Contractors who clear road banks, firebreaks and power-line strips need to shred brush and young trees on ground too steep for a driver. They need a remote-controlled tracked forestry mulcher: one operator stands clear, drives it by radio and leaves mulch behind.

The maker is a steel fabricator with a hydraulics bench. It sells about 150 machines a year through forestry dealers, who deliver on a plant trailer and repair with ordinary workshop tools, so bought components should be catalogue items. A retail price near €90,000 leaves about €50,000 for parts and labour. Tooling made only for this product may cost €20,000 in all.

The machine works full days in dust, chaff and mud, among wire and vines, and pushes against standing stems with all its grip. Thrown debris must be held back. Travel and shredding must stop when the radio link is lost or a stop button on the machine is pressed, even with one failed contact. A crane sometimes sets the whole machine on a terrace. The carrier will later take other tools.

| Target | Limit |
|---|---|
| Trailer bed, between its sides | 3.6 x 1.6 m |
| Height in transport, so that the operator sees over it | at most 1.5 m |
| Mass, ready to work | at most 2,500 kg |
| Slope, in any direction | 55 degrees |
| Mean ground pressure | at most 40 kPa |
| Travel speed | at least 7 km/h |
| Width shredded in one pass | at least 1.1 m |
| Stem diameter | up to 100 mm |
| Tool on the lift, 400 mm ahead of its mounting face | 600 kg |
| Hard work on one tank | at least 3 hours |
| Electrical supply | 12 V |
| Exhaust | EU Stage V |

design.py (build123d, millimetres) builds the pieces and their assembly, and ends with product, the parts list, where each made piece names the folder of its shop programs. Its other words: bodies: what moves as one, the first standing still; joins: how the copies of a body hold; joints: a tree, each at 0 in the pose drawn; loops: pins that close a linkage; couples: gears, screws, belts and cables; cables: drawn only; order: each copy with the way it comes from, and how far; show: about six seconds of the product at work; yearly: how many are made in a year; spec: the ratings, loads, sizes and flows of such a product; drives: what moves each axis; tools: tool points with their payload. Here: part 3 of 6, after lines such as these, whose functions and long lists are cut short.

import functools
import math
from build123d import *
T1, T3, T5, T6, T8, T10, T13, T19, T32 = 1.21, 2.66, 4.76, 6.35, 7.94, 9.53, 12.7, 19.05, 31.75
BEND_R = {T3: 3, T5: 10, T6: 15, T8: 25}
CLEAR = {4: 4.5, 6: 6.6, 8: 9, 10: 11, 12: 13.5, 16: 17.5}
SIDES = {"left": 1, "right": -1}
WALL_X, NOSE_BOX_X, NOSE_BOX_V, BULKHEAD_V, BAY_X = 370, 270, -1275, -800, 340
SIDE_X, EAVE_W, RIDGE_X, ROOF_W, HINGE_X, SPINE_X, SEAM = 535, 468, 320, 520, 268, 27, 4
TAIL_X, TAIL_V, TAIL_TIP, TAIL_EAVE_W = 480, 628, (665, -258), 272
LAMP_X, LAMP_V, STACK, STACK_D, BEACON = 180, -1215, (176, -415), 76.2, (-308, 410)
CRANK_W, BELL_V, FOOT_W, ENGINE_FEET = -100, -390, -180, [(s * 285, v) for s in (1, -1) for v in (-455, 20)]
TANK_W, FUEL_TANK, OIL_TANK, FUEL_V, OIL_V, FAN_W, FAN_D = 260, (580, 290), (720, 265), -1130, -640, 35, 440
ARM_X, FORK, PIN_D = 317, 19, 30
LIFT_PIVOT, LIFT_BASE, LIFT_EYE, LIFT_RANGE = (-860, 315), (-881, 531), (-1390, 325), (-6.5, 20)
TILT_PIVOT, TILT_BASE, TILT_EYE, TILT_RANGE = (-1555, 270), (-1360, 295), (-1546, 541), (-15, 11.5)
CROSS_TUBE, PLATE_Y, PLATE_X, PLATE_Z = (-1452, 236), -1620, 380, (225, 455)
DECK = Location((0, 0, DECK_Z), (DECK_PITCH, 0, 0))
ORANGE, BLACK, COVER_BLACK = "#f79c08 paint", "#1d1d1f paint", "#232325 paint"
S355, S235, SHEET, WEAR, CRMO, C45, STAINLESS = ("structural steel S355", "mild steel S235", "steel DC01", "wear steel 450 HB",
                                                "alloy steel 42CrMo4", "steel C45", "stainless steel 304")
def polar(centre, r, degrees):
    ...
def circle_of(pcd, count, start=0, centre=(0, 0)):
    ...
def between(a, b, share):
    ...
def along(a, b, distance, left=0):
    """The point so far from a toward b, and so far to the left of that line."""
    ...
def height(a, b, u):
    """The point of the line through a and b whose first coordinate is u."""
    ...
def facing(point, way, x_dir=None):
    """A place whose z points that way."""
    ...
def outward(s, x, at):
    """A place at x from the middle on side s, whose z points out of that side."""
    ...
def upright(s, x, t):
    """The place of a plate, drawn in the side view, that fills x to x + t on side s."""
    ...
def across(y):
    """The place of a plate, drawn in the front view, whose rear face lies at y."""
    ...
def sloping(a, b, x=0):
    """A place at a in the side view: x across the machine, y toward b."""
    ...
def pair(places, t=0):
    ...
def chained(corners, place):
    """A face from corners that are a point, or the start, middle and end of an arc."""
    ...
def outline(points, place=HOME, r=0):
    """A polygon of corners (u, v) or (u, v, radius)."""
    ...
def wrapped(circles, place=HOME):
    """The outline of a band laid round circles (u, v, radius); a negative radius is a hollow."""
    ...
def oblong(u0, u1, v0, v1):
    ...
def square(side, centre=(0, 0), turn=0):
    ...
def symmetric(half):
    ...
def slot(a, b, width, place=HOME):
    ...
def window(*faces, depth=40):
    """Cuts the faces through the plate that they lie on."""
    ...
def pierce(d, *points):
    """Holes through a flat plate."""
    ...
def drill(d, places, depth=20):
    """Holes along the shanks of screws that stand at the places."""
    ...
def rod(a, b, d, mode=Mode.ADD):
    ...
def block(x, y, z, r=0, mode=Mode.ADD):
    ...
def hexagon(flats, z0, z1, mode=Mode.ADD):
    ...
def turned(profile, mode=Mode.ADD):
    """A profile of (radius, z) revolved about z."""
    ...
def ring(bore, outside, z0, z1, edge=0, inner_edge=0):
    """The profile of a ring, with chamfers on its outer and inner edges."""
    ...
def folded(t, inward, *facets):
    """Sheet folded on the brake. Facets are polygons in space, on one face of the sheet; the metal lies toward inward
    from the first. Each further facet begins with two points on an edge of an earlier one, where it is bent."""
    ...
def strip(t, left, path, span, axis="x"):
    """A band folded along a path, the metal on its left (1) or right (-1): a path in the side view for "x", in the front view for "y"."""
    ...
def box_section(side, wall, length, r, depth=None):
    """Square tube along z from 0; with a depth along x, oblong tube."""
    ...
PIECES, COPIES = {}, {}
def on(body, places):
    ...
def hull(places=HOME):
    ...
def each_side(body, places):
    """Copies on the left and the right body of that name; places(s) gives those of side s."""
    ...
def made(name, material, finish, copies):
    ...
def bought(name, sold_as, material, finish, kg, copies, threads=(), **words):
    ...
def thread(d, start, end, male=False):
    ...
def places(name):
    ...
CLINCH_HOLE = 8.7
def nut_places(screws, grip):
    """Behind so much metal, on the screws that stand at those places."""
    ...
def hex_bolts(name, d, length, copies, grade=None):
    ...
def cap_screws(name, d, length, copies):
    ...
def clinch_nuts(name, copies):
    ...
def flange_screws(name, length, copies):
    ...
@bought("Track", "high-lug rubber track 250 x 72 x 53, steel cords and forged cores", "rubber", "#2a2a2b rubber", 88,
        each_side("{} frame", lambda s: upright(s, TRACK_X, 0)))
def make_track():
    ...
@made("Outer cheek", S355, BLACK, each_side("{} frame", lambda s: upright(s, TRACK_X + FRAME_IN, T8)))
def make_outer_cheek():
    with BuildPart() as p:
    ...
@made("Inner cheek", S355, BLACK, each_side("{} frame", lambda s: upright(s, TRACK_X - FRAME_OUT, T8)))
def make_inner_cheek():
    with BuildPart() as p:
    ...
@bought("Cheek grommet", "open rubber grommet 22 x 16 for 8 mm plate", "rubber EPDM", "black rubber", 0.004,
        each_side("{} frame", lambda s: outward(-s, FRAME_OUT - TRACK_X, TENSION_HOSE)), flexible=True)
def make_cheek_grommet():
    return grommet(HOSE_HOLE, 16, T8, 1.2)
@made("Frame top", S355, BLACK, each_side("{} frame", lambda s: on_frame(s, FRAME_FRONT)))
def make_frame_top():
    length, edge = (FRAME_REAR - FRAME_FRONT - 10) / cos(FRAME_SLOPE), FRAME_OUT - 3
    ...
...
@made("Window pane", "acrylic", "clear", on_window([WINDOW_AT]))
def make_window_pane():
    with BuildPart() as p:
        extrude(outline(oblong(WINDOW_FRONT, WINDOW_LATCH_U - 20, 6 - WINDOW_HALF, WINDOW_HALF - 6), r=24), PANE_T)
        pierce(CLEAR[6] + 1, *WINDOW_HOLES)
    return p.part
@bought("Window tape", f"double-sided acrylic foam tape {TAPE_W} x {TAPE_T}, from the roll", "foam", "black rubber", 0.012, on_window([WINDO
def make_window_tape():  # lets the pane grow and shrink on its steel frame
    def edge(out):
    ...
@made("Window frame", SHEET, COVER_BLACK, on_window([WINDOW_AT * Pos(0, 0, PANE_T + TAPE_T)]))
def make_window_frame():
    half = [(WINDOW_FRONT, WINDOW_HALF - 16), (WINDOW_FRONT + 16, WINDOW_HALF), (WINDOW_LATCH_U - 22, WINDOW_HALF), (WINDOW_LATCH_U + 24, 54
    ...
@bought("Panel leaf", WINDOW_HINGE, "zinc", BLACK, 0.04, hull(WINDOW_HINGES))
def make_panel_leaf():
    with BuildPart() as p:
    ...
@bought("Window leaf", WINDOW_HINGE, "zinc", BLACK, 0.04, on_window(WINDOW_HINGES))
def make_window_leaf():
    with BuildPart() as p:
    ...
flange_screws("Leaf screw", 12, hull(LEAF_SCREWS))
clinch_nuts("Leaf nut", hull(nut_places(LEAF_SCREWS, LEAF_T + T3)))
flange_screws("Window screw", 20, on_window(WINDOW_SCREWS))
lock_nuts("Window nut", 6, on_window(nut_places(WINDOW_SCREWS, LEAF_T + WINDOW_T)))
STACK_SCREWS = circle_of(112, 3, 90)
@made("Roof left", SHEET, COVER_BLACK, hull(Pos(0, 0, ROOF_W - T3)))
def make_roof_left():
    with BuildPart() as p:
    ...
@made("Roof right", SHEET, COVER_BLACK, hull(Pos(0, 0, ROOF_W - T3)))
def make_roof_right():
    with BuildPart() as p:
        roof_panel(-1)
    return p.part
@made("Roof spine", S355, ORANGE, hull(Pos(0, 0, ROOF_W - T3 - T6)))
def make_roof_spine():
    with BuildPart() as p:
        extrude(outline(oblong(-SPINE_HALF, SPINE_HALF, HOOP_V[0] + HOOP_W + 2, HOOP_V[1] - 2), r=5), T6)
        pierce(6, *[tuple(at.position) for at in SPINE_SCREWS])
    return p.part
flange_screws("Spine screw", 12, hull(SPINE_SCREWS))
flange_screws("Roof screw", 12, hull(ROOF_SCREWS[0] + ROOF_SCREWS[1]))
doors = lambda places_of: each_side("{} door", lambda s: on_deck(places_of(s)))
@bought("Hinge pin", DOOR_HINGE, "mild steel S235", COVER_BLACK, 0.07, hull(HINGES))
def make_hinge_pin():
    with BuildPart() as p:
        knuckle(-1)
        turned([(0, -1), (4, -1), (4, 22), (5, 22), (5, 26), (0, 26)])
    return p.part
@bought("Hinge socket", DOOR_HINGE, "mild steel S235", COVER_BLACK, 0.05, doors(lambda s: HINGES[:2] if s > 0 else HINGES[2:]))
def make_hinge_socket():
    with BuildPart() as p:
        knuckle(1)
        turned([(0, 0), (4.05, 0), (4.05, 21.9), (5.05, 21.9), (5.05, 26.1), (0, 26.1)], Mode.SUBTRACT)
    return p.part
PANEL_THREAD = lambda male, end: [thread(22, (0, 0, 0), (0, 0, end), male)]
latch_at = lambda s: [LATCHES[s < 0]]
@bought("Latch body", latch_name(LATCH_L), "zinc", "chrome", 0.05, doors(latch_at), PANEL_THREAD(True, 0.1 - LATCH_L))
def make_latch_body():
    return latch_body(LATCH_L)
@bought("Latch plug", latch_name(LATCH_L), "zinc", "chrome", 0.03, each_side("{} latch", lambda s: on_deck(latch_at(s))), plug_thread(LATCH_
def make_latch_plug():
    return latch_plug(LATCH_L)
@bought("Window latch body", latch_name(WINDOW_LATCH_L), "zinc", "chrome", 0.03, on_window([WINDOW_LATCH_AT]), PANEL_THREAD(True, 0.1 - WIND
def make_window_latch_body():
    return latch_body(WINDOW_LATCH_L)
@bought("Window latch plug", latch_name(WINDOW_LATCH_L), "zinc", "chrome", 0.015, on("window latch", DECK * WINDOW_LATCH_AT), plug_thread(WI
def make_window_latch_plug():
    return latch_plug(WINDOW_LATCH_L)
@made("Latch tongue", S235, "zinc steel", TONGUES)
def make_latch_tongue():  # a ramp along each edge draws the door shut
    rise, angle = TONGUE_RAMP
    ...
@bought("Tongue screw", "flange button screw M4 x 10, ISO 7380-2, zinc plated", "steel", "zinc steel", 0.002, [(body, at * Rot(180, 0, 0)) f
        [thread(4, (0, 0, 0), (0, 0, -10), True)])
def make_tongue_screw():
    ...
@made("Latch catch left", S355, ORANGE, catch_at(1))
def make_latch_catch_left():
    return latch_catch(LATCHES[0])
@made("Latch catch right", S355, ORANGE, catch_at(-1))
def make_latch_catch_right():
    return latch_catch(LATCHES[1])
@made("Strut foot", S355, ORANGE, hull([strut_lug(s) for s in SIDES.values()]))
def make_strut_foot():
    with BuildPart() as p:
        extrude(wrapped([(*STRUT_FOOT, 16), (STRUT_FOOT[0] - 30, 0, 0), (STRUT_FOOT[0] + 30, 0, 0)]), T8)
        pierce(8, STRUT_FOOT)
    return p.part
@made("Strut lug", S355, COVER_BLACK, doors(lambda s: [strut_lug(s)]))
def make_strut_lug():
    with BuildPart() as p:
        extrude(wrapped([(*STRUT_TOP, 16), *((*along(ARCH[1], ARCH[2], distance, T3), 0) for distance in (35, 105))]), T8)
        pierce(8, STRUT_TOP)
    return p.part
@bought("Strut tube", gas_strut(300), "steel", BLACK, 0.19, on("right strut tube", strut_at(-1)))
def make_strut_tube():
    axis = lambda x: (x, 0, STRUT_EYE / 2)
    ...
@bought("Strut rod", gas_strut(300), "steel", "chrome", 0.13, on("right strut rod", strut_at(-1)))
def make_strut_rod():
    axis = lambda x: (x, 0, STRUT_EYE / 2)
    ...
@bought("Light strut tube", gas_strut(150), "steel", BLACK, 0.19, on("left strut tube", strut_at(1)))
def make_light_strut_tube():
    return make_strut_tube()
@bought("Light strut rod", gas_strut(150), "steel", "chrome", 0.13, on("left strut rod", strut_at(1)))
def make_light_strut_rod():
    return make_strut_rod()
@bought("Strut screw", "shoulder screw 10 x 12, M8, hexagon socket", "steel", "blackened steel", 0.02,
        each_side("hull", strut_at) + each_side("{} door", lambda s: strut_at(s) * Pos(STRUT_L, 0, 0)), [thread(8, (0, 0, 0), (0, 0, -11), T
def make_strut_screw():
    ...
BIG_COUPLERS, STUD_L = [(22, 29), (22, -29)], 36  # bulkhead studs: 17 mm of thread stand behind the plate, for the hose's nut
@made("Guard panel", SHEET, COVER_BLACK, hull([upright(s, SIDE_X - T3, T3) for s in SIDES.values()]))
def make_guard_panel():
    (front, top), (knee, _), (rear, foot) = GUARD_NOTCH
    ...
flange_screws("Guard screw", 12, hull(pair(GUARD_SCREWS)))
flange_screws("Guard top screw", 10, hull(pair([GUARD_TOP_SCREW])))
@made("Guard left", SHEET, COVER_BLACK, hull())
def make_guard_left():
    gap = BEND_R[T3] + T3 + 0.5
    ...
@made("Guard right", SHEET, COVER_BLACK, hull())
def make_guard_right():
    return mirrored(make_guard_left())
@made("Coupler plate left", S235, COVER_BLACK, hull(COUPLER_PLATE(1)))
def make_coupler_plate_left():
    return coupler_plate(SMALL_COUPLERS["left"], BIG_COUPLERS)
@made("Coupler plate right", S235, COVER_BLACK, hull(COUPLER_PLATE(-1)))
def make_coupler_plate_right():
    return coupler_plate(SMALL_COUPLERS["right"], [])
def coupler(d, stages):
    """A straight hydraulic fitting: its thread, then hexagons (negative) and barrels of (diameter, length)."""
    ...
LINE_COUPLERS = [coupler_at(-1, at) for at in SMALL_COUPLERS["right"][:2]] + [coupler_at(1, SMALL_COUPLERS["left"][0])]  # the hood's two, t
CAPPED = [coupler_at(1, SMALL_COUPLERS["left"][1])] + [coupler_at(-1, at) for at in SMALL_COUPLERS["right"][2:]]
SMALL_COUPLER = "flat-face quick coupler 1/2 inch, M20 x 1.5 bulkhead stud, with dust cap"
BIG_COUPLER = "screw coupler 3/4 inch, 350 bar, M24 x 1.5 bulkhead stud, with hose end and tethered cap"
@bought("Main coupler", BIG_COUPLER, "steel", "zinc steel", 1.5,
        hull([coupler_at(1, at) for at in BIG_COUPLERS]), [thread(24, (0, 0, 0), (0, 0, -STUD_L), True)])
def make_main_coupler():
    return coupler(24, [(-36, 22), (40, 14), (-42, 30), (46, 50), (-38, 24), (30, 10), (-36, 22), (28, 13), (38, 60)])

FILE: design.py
@bought("Coupler cap", BIG_COUPLER, "PVC", "#d5202a plastic", 0.02, COPIES["Main coupler"])
def make_coupler_cap():  # hangs on its strap while the head is coupled
    cup = (32, 29)
    with BuildPart() as p:
        turned(ring(40, 50, 25, 33))
        extrude(wrapped([(0, 0, 14), (*cup, 5)], Pos(0, 0, 27)), 3)
        pierce(40, (0, 0))
        rod((*cup, 27), (*cup, 85), 5)
        rod((*cup, 85), (*cup, 122), 34)
        rod((*cup, 88), (*cup, 122), 30, Mode.SUBTRACT)
    return p.part


@bought("Line coupler", "flat-face quick coupler 1/2 inch, M20 x 1.5 bulkhead stud, with hose end", "steel", "zinc steel", 0.5,
        hull(LINE_COUPLERS), [thread(20, (0, 0, 0), (0, 0, -STUD_L), True)])
def make_line_coupler():
    return coupler(20, [(-27, 18), (32, 50), (-27, 20), (20, 10), (-24, 14), (24, 38)])


@bought("Spare coupler", SMALL_COUPLER, "steel", "zinc steel", 0.3, hull(CAPPED), [thread(20, (0, 0, 0), (0, 0, -STUD_L), True)])
def make_spare_coupler():
    return coupler(20, [(-27, 18), (28, 52)])


@bought("Dust cap", SMALL_COUPLER, "PVC", "#d5202a plastic", 0.02, hull(CAPPED))
def make_dust_cap():
    with BuildPart() as p:
        turned([(14, 36), (17, 36), (17, 44), (16, 45), (16, 80), (17, 81), (17, 88), (9, 88), (9, 84), (0, 84), (0, 70), (14, 70)])
    return p.part


@made("Tail side", SHEET, COVER_BLACK, hull(pair([TAIL_SIDE], T3)))
def make_tail_side():
    with BuildPart() as p:
        extrude(outline([(4, -18), (TAIL_L - 12, -212), (TAIL_L - 12, TAIL_EAVE_W - 6), (4, EAVE_W - 26)], r=4), T3)
        pierce(CLEAR[6], *TAIL_SIDE_SCREWS)
    return p.part


HEADER_AT = sloping(between(*TAIL_ROOF, 0.68), TAIL_ROOF[1])
HEADER_SCREWS = [HEADER_AT * Pos(x, 0, 5) for x in (-105, 105)]
AERIAL_AT = sloping(height(*TAIL_ROOF, 410), TAIL_ROOF[1], 260)


@made("Tail roof", SHEET, COVER_BLACK, hull())
def make_tail_roof():
    fall = (ROOF_W - EAVE_W) / (SIDE_X - RIDGE_X)
    ridge = lambda s: [(s * RIDGE_X, *at) for at in TAIL_ROOF]
    eave = lambda s: [(s * x, v, w - (x - RIDGE_X) * fall) for x, (v, w) in zip((TAIL_X - 4, SIDE_X - 3), TAIL_ROOF[::-1])]
    with BuildPart() as p:
        folded(T3, (0, 0, -1), ridge(1) + ridge(-1)[::-1], ridge(1) + eave(1), ridge(-1) + eave(-1))
        drill(CLEAR[6], TAIL_ROOF_SCREWS, 5)
        drill(CLINCH_HOLE, HEADER_SCREWS, 10)
        drill(25, [HEADER_AT], 5)  # coolant hose
        drill(GROMMET_D, [BEACON_LEAD], 5)
        drill(22.3, [AERIAL_AT], 5)
    return p.part


@bought("Aerial", "whip aerial 2.4 GHz on a rubber foot, M22 x 1.5 bulkhead stud, IP67", "PA6", "black plastic", 0.08, hull(AERIAL_AT), PANEL_THREAD(True, -14))
def make_aerial():  # stands outside the steel covers, its tip over the roof
    knuckle = Vector(0, 0, 20)
    with BuildPart() as p:
        turned([(0, -14), (11, -14), (11, 0), (16, 0), (16, 6), (9, 26), (0, 28)])
        rod(tuple(knuckle), tuple(knuckle + (AERIAL_AT.inverse() * Pos(0, 0, 90) * AERIAL_AT).position), 7)
    return p.part


clinch_nuts("Header nut", hull(nut_places(HEADER_SCREWS, 5 + T3)))
flange_screws("Tail screw", 12, hull(pair([TAIL_SIDE * Pos(*at, T3) for at in TAIL_SIDE_SCREWS]) + TAIL_ROOF_SCREWS))


@made("Grille", SHEET, COVER_BLACK, hull(across(TAIL_V + T6 + T3)))
def make_grille():  # comes off on its own screws, for cleaning the cooler
    with BuildPart() as p:
        extrude(outline(symmetric([(TAIL_X - 30, -232), (TAIL_X - 30, TAIL_EAVE_W - 16), (RIDGE_X, TAIL_EAVE_W + 16)]), r=8), T3)
        window(*[slot((x - 60, w), (x + 60, w), 11) for x in (-219, -73, 73, 219) for w in range(-194, 270, 20)])
        window(*[outline(oblong(*sorted((math.copysign(COOLER_X - 23, x), x + math.copysign(18, x))), w - 19, w + 19), r=6) for x, w in COOLER_BOLTS])
        pierce(CLEAR[6], *GRILLE_SCREWS)
    return p.part


flange_screws("Grille screw", 12, hull([facing((x, TAIL_V + T6 + T3, w), (0, 1, 0)) for x, w in GRILLE_SCREWS]))

# Exhaust stack: mitred lengths of tube over the engine's outlet, which draws bay air with it
STACK_WALL, STACK_MITRE, STACK_LENGTHS = 1.5, 11.5, (24, 32, 32, 68)
STACK_AT = [Pos(*STACK, ROOF_W + T3)]
for length in STACK_LENGTHS[:-1]:
    STACK_AT.append(STACK_AT[-1] * Pos(0, 0, length) * Rot(0, -2 * STACK_MITRE, 0))


def stack_length(length, start, end):
    with BuildPart() as p:
        turned(ring(STACK_D - 2 * STACK_WALL, STACK_D, -STACK_D, length + STACK_D))
        split(bisect_by=Plane(Rot(0, start, 0)), keep=Keep.TOP)
        split(bisect_by=Plane(Pos(0, 0, length) * Rot(0, -end, 0)), keep=Keep.BOTTOM)
    return p.part


@made("Stack flange", STAINLESS, "stainless steel", hull(Pos(*STACK, ROOF_W)))
def make_stack_flange():
    with BuildPart() as p:
        extrude(wrapped([(*at, 24) for at in STACK_SCREWS]), T3)
        pierce(STACK_D - 2 * STACK_WALL - 2, (0, 0))
        pierce(CLEAR[6], *STACK_SCREWS)
    return p.part


@made("Stack foot", STAINLESS, "stainless steel", hull(STACK_AT[0]))
def make_stack_foot():
    return stack_length(STACK_LENGTHS[0], 0, STACK_MITRE)


@made("Stack segment", STAINLESS, "stainless steel", hull(STACK_AT[1:3]))
def make_stack_segment():
    return stack_length(STACK_LENGTHS[1], STACK_MITRE, STACK_MITRE)


@made("Stack mouth", STAINLESS, "stainless steel", hull(STACK_AT[3]))
def make_stack_mouth():
    return stack_length(STACK_LENGTHS[3], STACK_MITRE, -STACK_MITRE)


flange_screws("Stack screw", 12, hull([Pos(STACK[0] + x, STACK[1] + v, ROOF_W + T3) for x, v in STACK_SCREWS]))
clinch_nuts("Stack nut", on("hull", nut_places(places("Stack screw"), 2 * T3)))

CAGE_H = 88


@made("Cage ring", S235, BLACK, hull(BEACON_AT))
def make_cage_ring():
    with BuildPart() as p:
        turned(ring(120, 178, 0, T5))
        pierce(CLEAR[6], *CAGE_SCREWS)
    return p.part


@made("Cage bar", S235, BLACK, hull([BEACON_AT * Rot(0, 0, a) * Pos(0, 0, T5) * across(T5 / 2) for a in range(0, 360, 60)]))
def make_cage_bar():
    with BuildPart() as p:
        extrude(outline([(70, 0), (84, 0), (72, CAGE_H - 20, 20), (62, CAGE_H), (48, CAGE_H), (59, CAGE_H - 22, 14)]), T5)
    return p.part


@made("Cage lid", S235, BLACK, hull(BEACON_AT * Pos(0, 0, T5 + CAGE_H)))
def make_cage_lid():
    with BuildPart() as p:
        extrude(outline(circle_of(140, 6), r=14), T5)
        pierce(50, (0, 0))
    return p.part


@bought("Beacon", "LED beacon 12 V 10 W, three-bolt base", "PC", "#d8d8d8 plastic", 0.3, hull(BEACON_AT))
def make_beacon():
    with BuildPart() as p:
        turned([(0, 0), (57, 0), (57, 6), (37, 6), (37, 24), (35, 26), (35, 58, 12), (0, 64)])
        pierce(CLEAR[6], *BEACON_SCREWS)
    return p.part


flange_screws("Beacon screw", 12, hull([BEACON_AT * Pos(*at, 6) for at in BEACON_SCREWS]))
flange_screws("Cage screw", 12, hull([BEACON_AT * Pos(*at, T5) for at in CAGE_SCREWS]))


# ---------------------------------------------------------------- engine bay

SAE_B = (101.6, 146)  # pump and motor flanges are SAE B: pilot, distance of the two bolts
FLANGE_T = 14
FILTER_BOLTS, FILTER_W = [(x, -302) for x in (-110, 110)], 290
CLEANER_BOLTS, CLEANER_W = [(-215, v) for v in (-250, 150)], 240


def pump_pad(v, hole_depth=22):
    rod((0, v, CRANK_W), (0, v + 10, CRANK_W), SAE_B[0] + 0.1, Mode.SUBTRACT)
    drill(12, [facing((s * SAE_B[1] / 2, v, CRANK_W), (0, -1, 0)) for s in (1, -1)], hole_depth)


def pad_threads(v):
    return [thread(12, (s * SAE_B[1] / 2, v, CRANK_W), (s * SAE_B[1] / 2, v + 22, CRANK_W)) for s in (1, -1)]


def sae_flange(place, t):
    extrude(wrapped([(-SAE_B[1] / 2, 0, 16), (0, -60, 0), (SAE_B[1] / 2, 0, 16), (0, 60, 0)], place) + Face(Wire.make_circle(60)).moved(place), t, dir=Plane(place).z_dir)


@bought("Engine", "diesel engine, 3 cylinders, 1.86 l, turbo, common rail, 42 kW at 2600 rpm, with starter, 90 A alternator, control unit and pump coupling",
        "cast iron", "#44474b paint", 233, hull(),
        pad_threads(BELL_V) + [thread(10, (*at, FILTER_W), (*at, FILTER_W - 20)) for at in FILTER_BOLTS] + [thread(8, (*at, CLEANER_W), (*at, CLEANER_W - 16)) for at in CLEANER_BOLTS])
def make_engine():
    with BuildPart() as p:
        extrude(outline(symmetric([(95, -330, 20), (135, -200, 20), (135, -40, 30), (100, 10, 30), (100, 150)]), across(160)), 420)  # sump and block
        block((-115, 115), (-280, 170), (150, 240), 20)  # head
        block((-80, 80), (-262, 150), (240, 296), 30)
        rod((30, 90, 290), (30, 90, 312), 50)  # oil filler
        block((-120, 120), (160, 185), (-190, 140), 8)  # timing case
        rod((0, BELL_V + 30, CRANK_W), (0, -255, CRANK_W), 360)  # flywheel housing
        rod((0, BELL_V, CRANK_W), (0, BELL_V + 30, CRANK_W), 300)
        for x, w, d in ((0, CRANK_W, 150), (0, 70, 110), (-195, 40, 70)):
            rod((x, 180, w), (x, 225, w), d)  # pulleys
        rod((-195, 40, 40), (-195, 185, 40), 130)  # alternator
        block((-195, -90), (90, 150), (20, 60))
        rod((-175, -260, -70), (-175, -80, -70), 90)  # starter
        rod((-140, -60, 30), (-140, -60, 145), 85)  # fuel filter
        rod((160, 60, -120), (160, 60, 0), 90)  # oil filter
        rod((140, -240, 190), (140, 130, 190), 60)  # exhaust manifold
        rod((205, -150, 170), (205, -85, 170), 125)  # turbine
        rod((205, -85, 170), (205, -40, 170), 60)
        rod((205, -40, 170), (205, 15, 170), 135)  # compressor
        for v in (-190, -55, 80):
            rod((0, v, 290), (0, v, 318), 24)  # injectors
        block((-290, -110), (-272, 170), (CLEANER_W - 20, CLEANER_W), 10)
        block((-140, 140), (-460, -284), (FILTER_W - 24, FILTER_W), 10)
        block((-60, 60), (-340, -290), (60, FILTER_W - 20))
        for x, v in ENGINE_FEET:  # the front feet reach forward from the flywheel housing, so that engine and pumps weigh on all four alike
            root = (x / 3, v) if v > BELL_V else (x / 2, -308)
            extrude(wrapped([(*root, 46), (x, v, MOUNT_D / 2)], Pos(0, 0, FOOT_W)), 14)
            if v < BELL_V:
                rod((*root, CRANK_W), (*along((x, v), root, 42), FOOT_W + 15), 28)
        drill(CLEAR[12], [Pos(*at, FOOT_W + 14) for at in ENGINE_FEET], 14)
        drill(10, [Pos(*at, FILTER_W) for at in FILTER_BOLTS], 20)
        drill(8, [Pos(*at, CLEANER_W) for at in CLEANER_BOLTS], 16)
        pump_pad(BELL_V)
    return p.part


ENGINE_MOUNT = "captive rubber mount 75, 1.5 kN, with rebound cushion and M12 snubber plate"


@bought("Engine mount", ENGINE_MOUNT, "steel and rubber", "black rubber", 0.5, hull([Pos(*at, SHELF_W) for at in ENGINE_FEET]))
def make_engine_mount():
    r, top = MOUNT_D / 2, T13 + MOUNT_H
    with BuildPart() as p:
        turned([(6.5, 0), (MOUNT_PILOT / 2, 0), (MOUNT_PILOT / 2, T13), (r, T13), (r, T13 + 4), (r - 3.5, T13 + MOUNT_H / 2, 60), (r, top - 4), (r, top), (6.5, top)])
    return p.part


@bought("Rebound cushion", ENGINE_MOUNT, "steel and rubber", "black rubber", 0.45, hull([Pos(*at, SHELF_W) * Rot(180, 0, 0) for at in ENGINE_FEET]),
        [thread(12, (0, 0, REBOUND_H - 14), (0, 0, REBOUND_H))])
def make_rebound_cushion():  # the bolt goes right through, so the engine stays on its shelf even if the rubber tears
    with BuildPart() as p:
        turned([(6.5, 0), (MOUNT_D / 2 - 3, 0), (MOUNT_D / 2 - 3, REBOUND_H - 14), (MOUNT_D / 2, REBOUND_H - 14), (MOUNT_D / 2, REBOUND_H), (6, REBOUND_H), (6, REBOUND_H - 14), (6.5, REBOUND_H - 14)])
    return p.part


hex_bolts("Engine bolt", 12, 110, hull([Pos(*at, FOOT_W + 14) for at in ENGINE_FEET]))


@bought("Exhaust filter", "oxidation catalyst and particulate filter for 42 kW, with heat shield", STAINLESS, "stainless steel", 16, hull())
def make_exhaust_filter():
    v, w = STACK[1] + 5, FILTER_W + 100
    with BuildPart() as p:
        rod((-210, v, w), (240, v, w), 165)
        fillet(p.edges().filter_by(GeomType.CIRCLE), 20)
        for x in (-90, 40):
            rod((x, v, w), (x + 16, v, w), 190)
        arc = lambda r, *angles: [polar((v, w), r, a) for a in angles]
        extrude(chained([arc(96, 115, 180, 250), arc(94, 250, 180, 115)], upright(1, -215, 0)), 460, dir=(1, 0, 0))  # heat shield, toward the oil tank
        block((-130, 130), (-460, -286), (FILTER_W, FILTER_W + 6), 10)
        block((-120, 120), (v - 40, v + 40), (FILTER_W, w))
        rod((*STACK, w), (*STACK, ROOF_W + 14), 56)
        rod((*STACK, w), (*STACK, ROOF_W + 14), 52, Mode.SUBTRACT)
        drill(CLEAR[10], [Pos(*at, FILTER_W + 6) for at in FILTER_BOLTS], 6)
    return p.part


hex_bolts("Filter bolt", 10, 20, hull([Pos(*at, FILTER_W + 6) for at in FILTER_BOLTS]))


@bought("Air cleaner", "dry air cleaner 6 inch with safety element and bracket", "PP", "black plastic", 2.5, hull())
def make_air_cleaner():
    x, w = CLEANER_BOLTS[0][0], CLEANER_W + 95
    with BuildPart() as p:
        rod((x, -215, w), (x, 110, w), 160)
        fillet(p.edges().filter_by(GeomType.CIRCLE), 15)
        rod((x, -170, w), (x, -150, w), 170)
        rod((x, 60, w), (x + 110, 60, w + 40), 60)
        block((x - 30, x + 30), (-268, 168), (CLEANER_W, CLEANER_W + 5), 8)
        block((x - 25, x + 25), (-130, 60), (CLEANER_W, w))
        drill(CLEAR[8], [Pos(*at, CLEANER_W + 5) for at in CLEANER_BOLTS], 5)
    return p.part


hex_bolts("Cleaner bolt", 8, 16, hull([Pos(*at, CLEANER_W + 5) for at in CLEANER_BOLTS]))

PUMP_V = (BELL_V, BELL_V - 290, BELL_V - 445, BELL_V - 525)

# Gear pump (49 l/min) and charge pump (31 l/min) each draw through 32 mm of their own, at 1.0 and 0.65 m/s. Inlets: elbow, and the way that it faces
SUCTION_BORE, SUCTION_D, SPIGOT_L, INLETS = 32, 44, 40, [((-125, -888, CRANK_W - 35), 1), ((-200, -472, CRANK_W), -1)]
LOOP_V = {"left": PUMP_V[0] - 90, "right": PUMP_V[0] - 205, "rotor": PUMP_V[1] - 72}


def loop_port(s, v, k):
    return s * 62, v + 20 - 40 * k, CRANK_W - 38


def pump(v, end, half, sections, through=True, inlet=None):
    with BuildPart() as p:
        sae_flange(across(v) * Pos(0, CRANK_W), FLANGE_T)
        rod((0, v, CRANK_W), (0, v + 9, CRANK_W), SAE_B[0])
        extrude(outline(oblong(-52, 52, CRANK_W - half, CRANK_W + half), across(v - FLANGE_T), 22), v - end - FLANGE_T)
        for s, at in sections:  # control block with its two solenoids; both ports of a loop lie on side s
            block((-40, 40), (at - 35, at + 35), (CRANK_W + half - 5, CRANK_W + half + 22), 6)
            rod((-75, at, CRANK_W + half + 6), (75, at, CRANK_W + half + 6), 30)
            for k in (0, 1):
                x, v_port, w = loop_port(s, at, k)
                rod((0, v_port, w), (x, v_port, w), 32)
        if inlet:  # a flanged elbow
            (x, v_in, w), way = inlet
            rod((0, v_in, w), (x - 20, v_in, w), SUCTION_D)
            rod((x, v_in, w), (x, v_in + way * SPIGOT_L, w), SUCTION_D - 6)
        if through:
            sae_flange(across(end + 26) * Pos(0, CRANK_W), 26)
            pump_pad(end)
        drill(CLEAR[12], [facing((s * SAE_B[1] / 2, v - FLANGE_T, CRANK_W), (0, -1, 0)) for s in (1, -1)], FLANGE_T)
    return p.part


@bought("Travel pump", "tandem piston pump 2 x 28 cc, 325 bar, 12 V proportional control, with the stack's charge pump, SAE B", "cast iron", "#303236 paint", 38, hull(), pad_threads(PUMP_V[1]))
def make_travel_pump():
    return pump(PUMP_V[0], PUMP_V[1], 64, [(s, LOOP_V[side]) for side, s in SIDES.items()], inlet=INLETS[1])


@bought("Rotor pump", "piston pump 32 cc, 300 bar, 12 V proportional control, SAE B", "cast iron", "#303236 paint", 21, hull(), pad_threads(PUMP_V[2]))
def make_rotor_pump():
    return pump(PUMP_V[1], PUMP_V[2], 64, [(1, LOOP_V["rotor"])])


@bought("Gear pump", "double gear pump 11 + 8 cc, 210 bar, SAE B", "aluminium", "aluminium", 6, hull())
def make_gear_pump():
    return pump(PUMP_V[2], PUMP_V[3], 52, (), False, INLETS[0])


hex_bolts("Pump bolt", 12, 30, hull([facing((s * SAE_B[1] / 2, v - FLANGE_T, CRANK_W), (0, -1, 0)) for v in PUMP_V[:3] for s in (1, -1)]))

# The fuel tank (42 l) stands on the deck in the nose. The oil tank (41 l, and 5 l of air over it) lies over the pumps, its end walls on the deck.
FUEL_AT, OIL_AT = Pos(0, FUEL_V), Pos(0, OIL_V)
NECK_AT, PICK_UP_AT = Pos(FILLER_AT.position.X, FILLER_AT.position.Y - FUEL_V, FUEL_TANK[1]), Pos(0, 0, FUEL_TANK[1])
OIL_FILLER_AT, RETURN_AT = Pos(305, -88, OIL_TANK[1]), Pos(270, 40, OIL_TANK[1]) * Rot(0, 0, -30)  # under the left door, the return turned from the exhaust
SUCTION_AT, SUCTION_DROP = [facing((-135, 50, 0), (0, 0, -1), (0, -1, 0)), facing((-215, -75, 0), (0, 0, -1), (0, 1, 0))], 75
CASE_DRAIN_AT, HEAD_DRAIN_AT = facing((190, 80, 0), (0, 0, -1)), outward(1, OIL_TANK[0] / 2, (-45, 70))
drain_at = lambda size: outward(1, size[0] / 2, (-102, 22))
PORT_HOLE, FLANGE_HOLE, FLANGE_SCREWS = 27, 128, circle_of(116, 6)


def trough(size, holes=()):
    (length, high), (ear, _), half = size, TANK_EARS[size], TANK_W / 2
    wall = [(x, half, w) for x, w in oblong(-length / 2 - 6, length / 2 + 6, 0, high + 5)]
    with BuildPart() as p:
        folded(T3, (0, 0, 1), [(*at, 0) for at in symmetric([(length / 2 + 14, -half - 5), (ear + 16, 22 - half), (ear + 16, half - 22), (length / 2 + 14, half)])], wall)
        drill(CLEAR[6], [Pos(*at, T3) for at in tank_bolts(size, 0)], 5)
        for d, at in holes:
            drill(d, at, 5)
    return p.part


def tank_lid(size, holes):
    (length, high), half, foot = size, TANK_W / 2 - T3, T3 + BEND_R[T3]
    end = lambda x: [(x, half, high), (x, -half, high), (x, -half, T3), (x, half - BEND_R[T3], T3), (x, half, foot)]
    with BuildPart() as p:
        folded(T3, (0, 0, -1), [(*at, high) for at in oblong(-length / 2, length / 2, -half, half)], end(length / 2), end(-length / 2))
        for d, at in [(PORT_HOLE, [drain_at(size)]), *holes]:
            drill(d, at, 5)
    return p.part


def tank_front(size):
    with BuildPart() as p:
        extrude(outline(oblong(-size[0] / 2 - 6, size[0] / 2 + 6, T3, size[1] + 5), r=3), T3)
    return p.part


@made("Tank trough", S235, BLACK, hull(FUEL_AT))
def make_tank_trough():
    return trough(FUEL_TANK)


@made("Tank lid", S235, BLACK, hull(FUEL_AT))
def make_tank_lid():
    return tank_lid(FUEL_TANK, [(FILLER_D + 0.3, [NECK_AT]), (FLANGE_HOLE, [PICK_UP_AT])])


@made("Tank front", S235, BLACK, hull(FUEL_AT * across(T3 - TANK_W / 2)))
def make_tank_front():
    return tank_front(FUEL_TANK)


@made("Oil tank trough", S235, BLACK, hull(OIL_AT))
def make_oil_tank_trough():
    return trough(OIL_TANK, [(SUCTION_D + 0.4, SUCTION_AT), (PORT_HOLE, [CASE_DRAIN_AT])])


@made("Oil tank lid", S235, BLACK, hull(OIL_AT))
def make_oil_tank_lid():
    return tank_lid(OIL_TANK, [(FILLER_D + 0.3, [OIL_FILLER_AT]), (FLANGE_HOLE, [RETURN_AT]), (PORT_HOLE, [HEAD_DRAIN_AT])])


@made("Oil tank front", S235, BLACK, hull(OIL_AT * across(T3 - TANK_W / 2)))
def make_oil_tank_front():
    return tank_front(OIL_TANK)


@made("Tank baffle", S235, "steel", hull([FUEL_AT * upright(s, 110, T3) for s in SIDES.values()] + [OIL_AT * upright(1, 20, T3)]))
def make_tank_baffle():  # two keep the fuel round its pick-up; one parts the returning oil from the suction
    half = TANK_W / 2 - T3
    with BuildPart() as p:
        extrude(outline(symmetric([(half - 25, T3), (half, T3 + 25), (half, 150)])), T3)
    return p.part


TANK_FLANGES = [FUEL_AT * PICK_UP_AT, OIL_AT * RETURN_AT]


@made("Tank flange", S235, BLACK, hull(TANK_FLANGES))
def make_tank_flange():  # with its unit out, it is the tank's clean-out
    with BuildPart() as p:
        turned(ring(90, 150, 0, T6))
        pierce(6, *FLANGE_SCREWS)
    return p.part


UNIT_FLANGE, PICK_UP_PORTS, RETURN_PORT = 5, [(x, 45, 22) for x in (-14, 14)], (0, 62, 34)


@bought("Fuel pick-up", "diesel pick-up module with level sender, gasket and 0.7 l swirl pot, which the return keeps full", "PA6", "grey plastic", 0.9, hull(TANK_FLANGES[0] * Pos(0, 0, T6)))
def make_fuel_pick_up():  # draws from the middle of the floor, at any slope
    floor = T3 + 2 - FUEL_TANK[1] - T6
    with BuildPart() as p:
        turned([(0, floor), (43, floor), (43, floor + 130), (41, floor + 130), (41, floor + 3), (14, floor + 3), (14, 0), (70, 0), (70, UNIT_FLANGE), (28, UNIT_FLANGE), (28, 32), (0, 32)])
        for x, v, w in PICK_UP_PORTS:
            rod((x, 0, w), (x, v, w), 9)
        pierce(CLEAR[6], *FLANGE_SCREWS)
    return p.part


@bought("Return filter", "tank-top return filter 10 um, 120 l/min, with bypass and gasket", "aluminium", "aluminium", 1.6, hull(TANK_FLANGES[1] * Pos(0, 0, T6)))
def make_return_filter():
    with BuildPart() as p:
        turned([(0, -190), (20, -190), (43, -170), (43, 0), (70, 0), (70, UNIT_FLANGE), (46, UNIT_FLANGE), (46, 62, 6), (0, 62)])
        hexagon(27, 62, 72)
        rod((0, 0, RETURN_PORT[2]), RETURN_PORT, 38)
        pierce(CLEAR[6], *FLANGE_SCREWS)
    return p.part


flange_screws("Flange screw", 12, hull([at * Pos(*screw, T6 + UNIT_FLANGE) for at in TANK_FLANGES for screw in FLANGE_SCREWS]))


@bought("Tank filler", "weld-in filler neck 50 with level sender and breather cap with roll-over valve", "mild steel S235", "zinc steel", 0.4, hull(OIL_AT * OIL_FILLER_AT))
def make_tank_filler():
    with BuildPart() as p:
        turned([(22, -20), (25, -20), (25, 0), (30, 0), (30, 3), (25, 3), (25, 22), (34, 22), (34, 38, 4), (0, 40), (0, 22), (22, 22)])
    return p.part


FUEL_NECK_H = 35


@bought("Fuel neck", "weld-in hose neck 50 with bead", "mild steel S235", "zinc steel", 0.15, hull(FUEL_AT * NECK_AT))
def make_fuel_neck():
    with BuildPart() as p:
        turned([(23, -10), (25, -10), (25, 0), (30, 0), (30, 3), (25, 3), (25, FUEL_NECK_H - 6), (26.5, FUEL_NECK_H - 3), (25, FUEL_NECK_H), (23, FUEL_NECK_H)])
    return p.part


@bought("Suction port", "weld-in hose elbow G 1 1/4, bore 32", "mild steel S235", "zinc steel", 0.55, hull([OIL_AT * at for at in SUCTION_AT]))
def make_suction_port():  # in the floor, where a slope of 55 degrees still leaves it under oil
    r, corner = SUCTION_D / 2, (0, 0, SUCTION_DROP)
    with BuildPart() as p:
        turned([(0, -10), (r, -10), (r, 0), (r + 4, 0), (r + 4, 4), (r, 4), (r, SUCTION_DROP + r, 6), (0, SUCTION_DROP + r)])
        rod(corner, (SPIGOT_L, 0, SUCTION_DROP), SUCTION_D - 6)
        rod((0, 0, -10), (0, 0, SUCTION_DROP + r - 4), SUCTION_BORE + 2, Mode.SUBTRACT)
        rod(corner, (SPIGOT_L, 0, SUCTION_DROP), SUCTION_BORE, Mode.SUBTRACT)
    return p.part


OIL_PORT_L = 22


@bought("Oil port", "weld-in hose union G 3/4", "mild steel S235", "zinc steel", 0.12, hull([OIL_AT * CASE_DRAIN_AT, OIL_AT * HEAD_DRAIN_AT]))
def make_oil_port():  # the case drains go straight to the tank, without back pressure
    with BuildPart() as p:
        turned([(9, -6), (13.3, -6), (13.3, 0), (18, 0), (18, 8), (13, 8), (13, OIL_PORT_L), (9, OIL_PORT_L)])
    return p.part


@bought("Tank drain", "weld-in drain boss G 1/2 with magnetic plug", "mild steel S235", "zinc steel", 0.1, hull([FUEL_AT * drain_at(FUEL_TANK), OIL_AT * drain_at(OIL_TANK)]))
def make_tank_drain():  # at the tank's low corner
    with BuildPart() as p:
        turned([(0, -6), (13.3, -6), (13.3, 0), (16, 0), (16, 9), (0, 9)])
        hexagon(22, 9, 17)
    return p.part


flange_screws("Tank bolt", 10, hull([Pos(*at, T3) for at in TANK_BOLTS]))


# The lift's one spool has two pairs of ports, and so takes two stations.
VALVE_STATIONS = ["hood", "spare 1", "spare 2", "right lift", "left lift", "tilt", "right gauge", "left gauge", "tensioners", "brakes"]
STATION_V = {name: 30 * k - 135 for k, name in enumerate(VALVE_STATIONS)}


@bought("Valve block", "directional valve block, 7 spools, 12 V coils, 210 bar relief, lift holding valves that the float coil opens, reducing valves for tensioners and brakes",
        "cast iron", "#303236 paint", 26, hull(Pos(*VALVES)))
def make_valve_block():
    with BuildPart() as p:
        block((-58, 58), (-177, 177), (0, 8), 8)
        block((-42, 42), (-152, 152), (8, 110), 5)
        for v in STATION_V.values():
            rod((-85, v, 50), (85, v, 50), 28)  # coils
            for x in (-20, 20):
                rod((x, v, 110), (x, v, 124), 22)  # work ports
        pierce(CLEAR[6], *[(x - VALVES[0], v - VALVES[1]) for x, v in VALVE_BOLTS])
    return p.part


flange_screws("Valve bolt", 16, hull([Pos(*at, 8) for at in VALVE_BOLTS]))

BATTERY_SIZE, POLES, POLE_D = (175, 278, 175), [(55, -110), (55, 110)], 18  # DIN L3


@bought("Battery", "starter battery 12 V 70 Ah, DIN L3", "PP", "black plastic", 18, hull(Pos(*BATTERY)))
def make_battery():
    wide, long, high = BATTERY_SIZE
    with BuildPart() as p:
        block((-wide / 2, wide / 2), (-long / 2, long / 2), (0, high), 8)
        chamfer(p.edges().group_by(Axis.Z)[-1], 3)
        for at in POLES:
            rod((*at, high), (*at, high + 15), POLE_D)
    return p.part


def pole_clamp(reach, high):
    with BuildPart() as p:
        block((-16, 16), (-16, reach), (0, high), 6)
        rod((0, 0, 0), (0, 0, 15), POLE_D, Mode.SUBTRACT)
    return p.part


on_pole = lambda k: hull(Pos(*BATTERY) * Pos(*POLES[k], BATTERY_SIZE[2]))


@bought("Pole fuse", "covered battery pole clamp with starter stud and 30 A bolt-down fuse", "brass", "red plastic", 0.15, on_pole(0))
def make_pole_fuse():
    return pole_clamp(66, 24)


@bought("Pole clamp", "battery pole clamp with cable stud and master switch, 250 A, 1000 A for starting", "brass", "zinc steel", 0.25, on_pole(1))
def make_pole_clamp():  # its knob is reached through the right door
    with BuildPart() as p:
        add(pole_clamp(22, 18))
        block((-32, -10), (-16, 10), (0, 18), 4)
        rod((-20, -3, 18), (-20, -3, 36), 22)
    return p.part


@made("Battery strap", SHEET, BLACK, hull(Pos(*BATTERY)))
def make_battery_strap():
    v, high = BATTERY_SIZE[1] / 2 + 0.1, BATTERY_SIZE[2]
    with BuildPart() as p:
        strip(T3, 1, symmetric([(-v - 32, 0), (-v, 0), (-v, high)]), (-20, 20))
        drill(CLEAR[6], [Pos(0, at[1] - BATTERY[1], T3) for at in BATTERY_BOLTS], 5)
    return p.part


@made("Battery stop", S355, ORANGE, hull([Pos(*BATTERY) * upright(s, BATTERY_SIZE[0] / 2 + 0.1, T6) for s in SIDES.values()]))
def make_battery_stop():
    with BuildPart() as p:
        extrude(outline([(-90, 0), (90, 0), (84, 20, 5), (-84, 20, 5)]), T6)
    return p.part


flange_screws("Strap bolt", 10, hull([Pos(*at, T3) for at in BATTERY_BOLTS]))


def sealed_unit(wide, long, high, bolts):
    with BuildPart() as p:
        block((-wide / 2, wide / 2), (-long / 2 - 26, long / 2 + 26), (0, 5), 8)
        block((-wide / 2, wide / 2), (-long / 2, long / 2), (5, high), 8)
        block((-wide / 4, wide / 4), (-long / 3, long / 3), (high, high + 18), 4)  # keyed socket
        block((3 - wide / 4, wide / 4 - 3), (3 - long / 3, long / 3 - 3), (high + 6, high + 18), 2, Mode.SUBTRACT)
        pierce(CLEAR[6], (0, -bolts / 2), (0, bolts / 2))
    return p.part


@bought("Controller", "mobile machine controller 12 V, CAN, 24 proportional outputs of 3 A in two supply groups, IP67", "aluminium", "aluminium", 0.9, hull(Pos(*CONTROLLER)))
def make_controller():
    return sealed_unit(100, 116, 45, math.dist(*CONTROLLER_BOLTS))


@bought("Receiver", "radio receiver 2.4 GHz 12 V, CAN, two stop relays, aerial socket, IP67", "PA6", "grey plastic", 0.5, hull(Pos(*RECEIVER)))
def make_receiver():
    return sealed_unit(80, 76, 50, math.dist(*RECEIVER_BOLTS))


flange_screws("Unit screw", 12, hull([Pos(*at, 5) for at in CONTROLLER_BOLTS + RECEIVER_BOLTS]))

# The fuse box hangs over the battery, behind the right door and far from the exhaust, its glands downward.
FUSE_BOX, BOX_SIZE, BOX_WALL, BOX_LID, POST_X = (100, 385), (220, 170, 60), 3, 15, BAY_X + 7
BOX_AT = facing((-POST_X, *FUSE_BOX), (-1, 0, 0), (0, -1, 0))
BOX_BOLTS, BOX_POSTS = [(s * 122, w) for s in (1, -1) for w in (-60, 60)], oblong(-101, 101, -76, 76)
BOARD, BOARD_T, BOARD_UP, BOARD_SEAT = (180, 100), 1.6, 20, 12
BOARD_HOLES, FUSE_PEG = [*oblong(-85, 85, -30, 45), (-52, -25), (4, -25)], (59.6, 39.25)
BOARD_AT, TERMINAL_X = BOX_AT * Pos(0, BOARD_UP, BOARD_SEAT), {"J1": 68, "J4": 40.5, "J6": 9, "J2": -16, "J3": -42, "J7": -70}
ENTRIES, ENTRY_WALL, GLAND_H = {name: (80 - 32 * k, -BOX_SIZE[1] / 2, 26) for k, name in enumerate(("minus", "plus", "controller", "key", "button", "receiver"))}, 8, 27
FUSE_ENCLOSURE = "polycarbonate enclosure 220 x 170 x 75, IP67, with gasket, six M20 entries and board bosses"


@made("Fuse post", S355, ORANGE, hull(upright(-1, POST_X - T6, T6)))
def make_fuse_post():
    (v, w), web = FUSE_BOX, EYE_V[1] - T6 / 2
    with BuildPart() as p:
        extrude(outline([(web - 63, 0), (web, 0), (web, ROOF_W - 25), (web - 38, ROOF_W - 25, 20), (web - 68, w + 75, 20), (v - 135, w + 75, 10), (v - 135, w - 75, 10),
                         (web - 63, w - 75, 40)]), T6)
        pierce(6, *[(v - u, w + high) for u, high in BOX_BOLTS])
    return p.part


def box_shell(high, floor):
    """Walls and corner posts from z = 0, open at the top or at the bottom."""
    u, v = BOX_SIZE[0] / 2, BOX_SIZE[1] / 2
    block((-u, u), (-v, v), (0, high), 9)
    block((BOX_WALL - u, u - BOX_WALL), (BOX_WALL - v, v - BOX_WALL), (BOX_WALL, high) if floor else (0, high - BOX_WALL), 6, Mode.SUBTRACT)
    for at in BOX_POSTS:
        rod((*at, 0), (*at, high), 14)


@bought("Fuse box", FUSE_ENCLOSURE, "PC", "grey plastic", 0.4, hull(BOX_AT),
        [thread(4, (*at, BOX_SIZE[2]), (*at, BOX_SIZE[2] - 12)) for at in BOX_POSTS] + [thread(3, (x, y + BOARD_UP, BOARD_SEAT), (x, y + BOARD_UP, BOARD_SEAT - 8)) for x, y in BOARD_HOLES]
        + [thread(20, (x, y, z), (x, y + ENTRY_WALL, z)) for x, y, z in ENTRIES.values()])
def make_fuse_box():
    with BuildPart() as p:
        box_shell(BOX_SIZE[2], True)
        block((-96, 96), (-BOX_SIZE[1] / 2, ENTRY_WALL - BOX_SIZE[1] / 2), (0, 44))
        for u, w in BOX_BOLTS:
            extrude(slot((u, w), (math.copysign(BOX_SIZE[0] / 2, u), w), 20), BOX_WALL)
        for x, y in BOARD_HOLES:
            rod((x, y + BOARD_UP, 0), (x, y + BOARD_UP, BOARD_SEAT), 7)
        pierce(CLEAR[6], *BOX_BOLTS)
        drill(3, [Pos(x, y + BOARD_UP, BOARD_SEAT) for x, y in BOARD_HOLES], 8)
        drill(4, [Pos(*at, BOX_SIZE[2]) for at in BOX_POSTS], 12)
        drill(20, [facing(at, (0, -1, 0)) for at in ENTRIES.values()], ENTRY_WALL)
    return p.part


@bought("Fuse lid", FUSE_ENCLOSURE, "PC", "grey plastic", 0.2, hull(BOX_AT * Pos(0, 0, BOX_SIZE[2])))
def make_fuse_lid():
    with BuildPart() as p:
        box_shell(BOX_LID, False)
        pierce(CLEAR[4], *BOX_POSTS)
    return p.part


@bought("Cable gland", "cable gland M20 x 1.5, cable 7 to 13 mm, nylon, IP68", "PA6", "black plastic", 0.012, hull([BOX_AT * facing(at, (0, -1, 0), (0, 0, 1)) for at in ENTRIES.values()]),
        [thread(20, (0, 0, 0), (0, 0, -ENTRY_WALL), True)])
def make_cable_gland():
    with BuildPart() as p:
        turned([(0, -ENTRY_WALL), (10, -ENTRY_WALL), (10, 0), (12, 0), (12, GLAND_H, 5), (0, GLAND_H)])
        hexagon(25, 0, 6.5)
        hexagon(25, 8, 17)
        pierce(13, (0, 0))
    return p.part


@made("Fuse board", "FR4", "green", hull(BOARD_AT))
def make_fuse_board():
    with BuildPart() as p:
        extrude(outline(oblong(-BOARD[0] / 2, BOARD[0] / 2, -BOARD[1] / 2, BOARD[1] / 2)), BOARD_T)
        pierce(3.2, *BOARD_HOLES)
        pierce(2.4, FUSE_PEG)  # for the peg of the 20 A fuse's holder
    return p.part


flange_screws("Fuse box screw", 10, hull([BOX_AT * Pos(*at, BOX_WALL) for at in BOX_BOLTS]))
cap_screws("Board screw", 3, 8, hull([BOARD_AT * Pos(*at, BOARD_T) for at in BOARD_HOLES]))
cap_screws("Fuse lid screw", 4, 25, hull([BOX_AT * Pos(*at, BOX_SIZE[2] + BOX_LID) for at in BOX_POSTS]))


@bought("Display", "7 inch CAN display 12 V with keypad, IP67", "PC", "#39424c plastic", 0.9, hull(CONSOLE_AT * Pos(0, 0, T3)),
        [thread(6, (*at, 0), (*at, 12)) for at in DISPLAY_SCREWS])
def make_display():
    with BuildPart() as p:
        block((-145, 65), (-66, 66), (0, 36), 12)
        block((-133, 22), (-36, 54), (34, 36), 2, Mode.SUBTRACT)
        for u, w in [(44, 42 - 22 * k) for k in range(4)] + [(-118 + 31 * k, -51) for k in range(5)]:
            block((u - 9, u + 9), (w - 6, w + 6), (36, 38), 3)
        drill(6, [Pos(*at) * Rot(180, 0, 0) for at in DISPLAY_SCREWS], 12)
    return p.part

flange_screws("Display screw", 12, hull([CONSOLE_AT * Pos(*at) * Rot(180, 0, 0) for at in DISPLAY_SCREWS]))

STOP_BUTTON = "emergency stop button 22 mm, 40 mm head, twist release, 2 NC"
SWITCHES = [POCKET_AT * Pos(0, -12, T3), CONSOLE_AT * Pos(*KEY_AT, T3)]


@bought("Stop button", STOP_BUTTON, "PA6", "red plastic", 0.06, hull(SWITCHES[0]), PANEL_THREAD(True, -14))
def make_stop_button():
    with BuildPart() as p:
        turned([(0, -44), (10, -44), (10, -14), (11, -14), (11, 0), (14.75, 0), (14.75, 11), (9, 11), (9, 20), (20, 20), (20, 39, 9), (0, 39)])
    return p.part


@bought("Key switch", "ignition key switch 22 mm, off, on, start, 12 V 30 A", "zinc", "chrome", 0.08, hull(SWITCHES[1]), PANEL_THREAD(True, -14))
def make_key_switch():
    with BuildPart() as p:
        turned([(0, -40), (10, -40), (10, -14), (11, -14), (11, 0), (15, 0), (15, 8), (12, 12), (0, 12)])
        block((-1.5, 1.5), (-11, 11), (12, 38))
    return p.part


@bought("Panel nut", "panel nut M22 x 1.5", "brass", "zinc steel", 0.012,
        [(body, at * Pos(0, 0, -T3) * Rot(180, 0, 0)) for body, at in hull(SWITCHES) + doors(latch_at) + on_window([WINDOW_LATCH_AT]) + hull(AERIAL_AT)], PANEL_THREAD(False, 6))
def make_panel_nut():
    with BuildPart() as p:
        hexagon(27, 0, 6)
        pierce(22, (0, 0))
    return p.part


COOLER_V, FAN_V, FAN_MOTOR_V, FAN_VALVE = 520, 478, 432, (40, 118, 85)
FAN_MOTOR_BOLTS = [facing((x, FAN_MOTOR_V - 12, FAN_W), (0, -1, 0)) for x in (-53, 53)]
COOLER_PACK = "cooler pack for water, charge air and oil, 60 kW, with guarded 440 mm fan, 8 cc gear motor and 12 V reversing valve, 150 bar"
FAN_AT = facing((0, FAN_MOTOR_V, FAN_W), (0, 1, 0), (1, 0, 0))


@bought("Cooler", COOLER_PACK, "aluminium", "aluminium", 34, hull(),
        [thread(10, (x, FAN_MOTOR_V, FAN_W), (x, FAN_MOTOR_V + 16, FAN_W)) for x in (-53, 53)])
def make_cooler():
    back = TAIL_V + T6
    with BuildPart() as p:
        block((-COOLER_X, COOLER_X), (COOLER_V, back), COOLER_W)
        for k in range(19):
            block((k * 30 - 279, k * 30 - 261), (back - 14, back), (-180, 246), mode=Mode.SUBTRACT)
        for x, w in COOLER_BOLTS:
            block((math.copysign(COOLER_X - 20, x), x + math.copysign(15, x)), (back, back + COOLER_EAR), (w - 16, w + 16))
        rod((0, FAN_MOTOR_V, FAN_W), (0, COOLER_V, FAN_W), FAN_D + 24)
        rod((0, FAN_MOTOR_V, FAN_W), (0, COOLER_V, FAN_W), FAN_D + 14, Mode.SUBTRACT)
        block((-FAN_D / 2 - 8, FAN_D / 2 + 8), (FAN_MOTOR_V, FAN_MOTOR_V + 16), (FAN_W - 28, FAN_W + 28))  # the motor's bridge
        block((-4, 4), (FAN_MOTOR_V, FAN_MOTOR_V + 4), (FAN_W - FAN_D / 2 - 8, FAN_W + FAN_D / 2 + 8))
        extrude([Face(Wire.make_circle(r + 3), [Wire.make_circle(r)]).moved(FAN_AT) for r in range(36, FAN_D // 2, 13)], 4, dir=(0, 1, 0))  # finger guard
        rod((0, FAN_MOTOR_V, FAN_W), (0, FAN_MOTOR_V + 16, FAN_W), 30, Mode.SUBTRACT)
        for x in (-285, 285):
            for w in (-160, FAN_W, 225):
                rod((x, COOLER_V - 40, w), (x, COOLER_V, w), 42)  # necks for oil, charge air and water
        drill(CLEAR[8], [facing((x, back + COOLER_EAR, w), (0, 1, 0)) for x, w in COOLER_BOLTS], COOLER_EAR)
        drill(10, FAN_MOTOR_BOLTS, 28)
    return p.part


hex_bolts("Cooler bolt", 8, 16, hull([facing((x, TAIL_V + T6 + COOLER_EAR, w), (0, 1, 0)) for x, w in COOLER_BOLTS]))


@bought("Fan motor", COOLER_PACK, "aluminium", "#303236 paint", 4, hull(FAN_AT))
def make_fan_motor():
    with BuildPart() as p:
        block((-68, 68), (-28, 28), (-12, 0), 14)
        block((-36, 36), (-46, 46), (-100, -12), 16)
        block((-FAN_VALVE[0], FAN_VALVE[0]), (-30, 30), (-135, -100), 4)  # the reversing valve: the fan blows the chaff off the grille
        rod((0, -30, -FAN_VALVE[1]), (0, -FAN_VALVE[2], -FAN_VALVE[1]), 32)  # its coil
        rod((0, 0, -50), (0, 0, 0), 18.1, Mode.SUBTRACT)
        pierce(CLEAR[10], (-53, 0), (53, 0))
    return p.part


@bought("Fan", COOLER_PACK, "PA6-GF30", "black plastic", 2, on("fan", DECK * FAN_AT))
def make_fan():
    middle = FAN_V - FAN_MOTOR_V + 6
    with BuildPart() as p:
        rod((0, 0, -49.9), (0, 0, middle), 18)
        rod((0, 0, middle - 20), (0, 0, middle + 20), 130)
        for a in range(0, 360, 40):
            extrude(outline([(55, -16), (FAN_D / 2 - 5, -46, 12), (FAN_D / 2 - 5, 46, 12), (55, 16)], Rot(0, 0, a) * Pos(0, 0, middle) * Rot(28, 0, 0)), 2, both=True)
    return p.part


hex_bolts("Fan motor bolt", 10, 25, hull(FAN_MOTOR_BOLTS))


@bought("Header tank", "coolant header tank 2 l with pressure cap", "steel", ORANGE, 1.8, hull(HEADER_AT))
def make_header_tank():
    level = Rot(math.degrees(math.atan2(TAIL_ROOF[0][1] - TAIL_ROOF[1][1], TAIL_ROOF[1][0] - TAIL_ROOF[0][0])), 0, 0)
    with BuildPart() as p:
        extrude(outline([(-55, -20), (75, -70), (110, 118, 10), (-55, 118, 10)], level * upright(1, -85, 0)), 170)
        with Locations(level * Pos(0, 14, 135)):
            Cylinder(36, 36)
        split(bisect_by=Plane.XY, keep=Keep.TOP)
        block((-120, 120), (-20, 20), (0, 5), 8)
        pierce(CLEAR[6], (-105, 0), (105, 0))
    return p.part


flange_screws("Header screw", 12, hull(HEADER_SCREWS))


# ---------------------------------------------------------------- lift and mounting plate

BOSS_D, BUSH_D, BUSH_L, EAR_IN = 60, 34, 30, 46.5
BOSS_L = 91


@made("Lift arm", S355, BLACK, on("lift", [at for s in SIDES.values() for at in (upright(s, ARM_X + FORK, T13), upright(s, ARM_X - FORK - T13, T13))]))
def make_lift_arm():
    with BuildPart() as p:
        extrude(wrapped([(*LIFT_PIVOT, 46), (-1240, 405, -100), (*LIFT_EYE, 38), (*TILT_PIVOT, 45), (-1475, 200, 26), (-1400, 200, 26), (-1230, 260, 60)]), T13)
        pierce(BOSS_D + 0.4, LIFT_PIVOT, TILT_PIVOT)
        pierce(PIN_D + 0.3, LIFT_EYE)
        pierce(6, keeper_bolt(LIFT_EYE))
    return p.part


ARM_WEB, ARM_DRAIN = [(-1560, 229), (-1480, 181), (-1400, 181), (-880, 272)], 16


@made("Arm web", S355, BLACK, each_side("lift", lambda s: Pos(s * ARM_X, 0, 0)))
def make_arm_web():  # joins an arm's two plates into a channel, against the head's side load
    with BuildPart() as p:
        strip(T6, 1, ARM_WEB, (-FORK, FORK))
        drill(ARM_DRAIN, [Pos(0, *between(*ARM_WEB[1:3], 0.5)) * Pos(0, 0, T6)])
    return p.part


@made("Arm boss", S355, BLACK, each_side("lift", lambda s: [outward(s, ARM_X, pin) for pin in (LIFT_PIVOT, TILT_PIVOT)]))
def make_arm_boss():
    with BuildPart() as p:
        turned(both_ends([(BUSH_D / 2, BOSS_L / 2 - LEAD_IN), (BUSH_D / 2 + LEAD_IN, BOSS_L / 2), (BOSS_D / 2 - LEAD_IN, BOSS_L / 2), (BOSS_D / 2, BOSS_L / 2 - LEAD_IN)]))
    return p.part


@bought("Arm bush", "wrapped composite bush 30 x 34 x 30", "steel, bronze and PTFE", "bronze", 0.045,
        each_side("lift", lambda s: [outward(s * end, end * ARM_X + BOSS_L / 2 - BUSH_L - LEAD_IN, pin) for pin in (LIFT_PIVOT, TILT_PIVOT) for end in (1, -1)]))
def make_arm_bush():
    with BuildPart() as p:
        turned(ring(PIN_D + 0.05, BUSH_D + 0.06, 0, BUSH_L, 0.4))
    return p.part


CROSS_L, CROSS, CROSS_WALL, CROSS_R = 2 * (ARM_X - FORK - T13), 101.6, T10, 19


@made("Cross tube", S355, BLACK, on("lift", outward(1, -CROSS_L / 2, CROSS_TUBE)))
def make_cross_tube():  # 115 MPa under the tilt cylinder's 65 kN
    with BuildPart() as p:
        box_section(CROSS, CROSS_WALL, CROSS_L, CROSS_R)
    return p.part


@made("Tilt lug", S355, BLACK, on("lift", [upright(s, EAR_IN, T13) for s in SIDES.values()]))
def make_tilt_lug():  # wraps the tube's rear and underside
    (y, z), half = CROSS_TUBE, CROSS / 2
    with BuildPart() as p:
        extrude(wrapped([(*TILT_BASE, 34), (y + half - 8, z + half - 8, 0), (y - 25, z - half + 5, 0), (y - 25, z - half - 8, 0), (y + half - 5, z - half + 10, 25)]), T13)
        window(outline(square(CROSS, CROSS_TUBE), r=CROSS_R))
        pierce(PIN_D + 0.3, TILT_BASE)
        pierce(6, keeper_bolt(TILT_BASE))
    return p.part


HEAD_BOLTS = [(x, z) for x in (150, -150) for z in (275, 415)]


@made("Mounting plate", S355, BLACK, on("plate", across(PLATE_Y + T13)))
def make_mounting_plate():
    with BuildPart() as p:
        extrude(outline(oblong(-PLATE_X - 8, PLATE_X + 8, *PLATE_Z), r=10), T13)
        pierce(CLEAR[16], *HEAD_BOLTS)
    return p.part


@made("Plate ear", S355, BLACK, on("plate", [at for s in SIDES.values() for at in (upright(s, ARM_X + EAR_IN, T13), upright(s, ARM_X - EAR_IN - T13, T13))]))
def make_plate_ear():
    with BuildPart() as p:
        extrude(wrapped([(PLATE_Y + T13, PLATE_Z[0] + 5, 0), (*TILT_PIVOT, 40), (-1560, 350, 20), (PLATE_Y + T13, 410, 0)]), T13)
        pierce(PIN_D + 0.3, TILT_PIVOT)
        pierce(6, keeper_bolt(TILT_PIVOT))
    return p.part


RIB_Z, RIB_DEPTH, PLATE_REAR = (238, 438), 45, PLATE_Y + T13


@made("Plate rib", S355, BLACK, on("plate", [Pos(0, PLATE_REAR, z) for z in RIB_Z]))
def make_plate_rib():  # carries the tilt cylinder's pull out from the horns
    half = ARM_X - EAR_IN - T13
    with BuildPart() as p:
        extrude(outline(symmetric([(half, 0), (half, 25), (half - 70, RIB_DEPTH)])), T13)
    return p.part
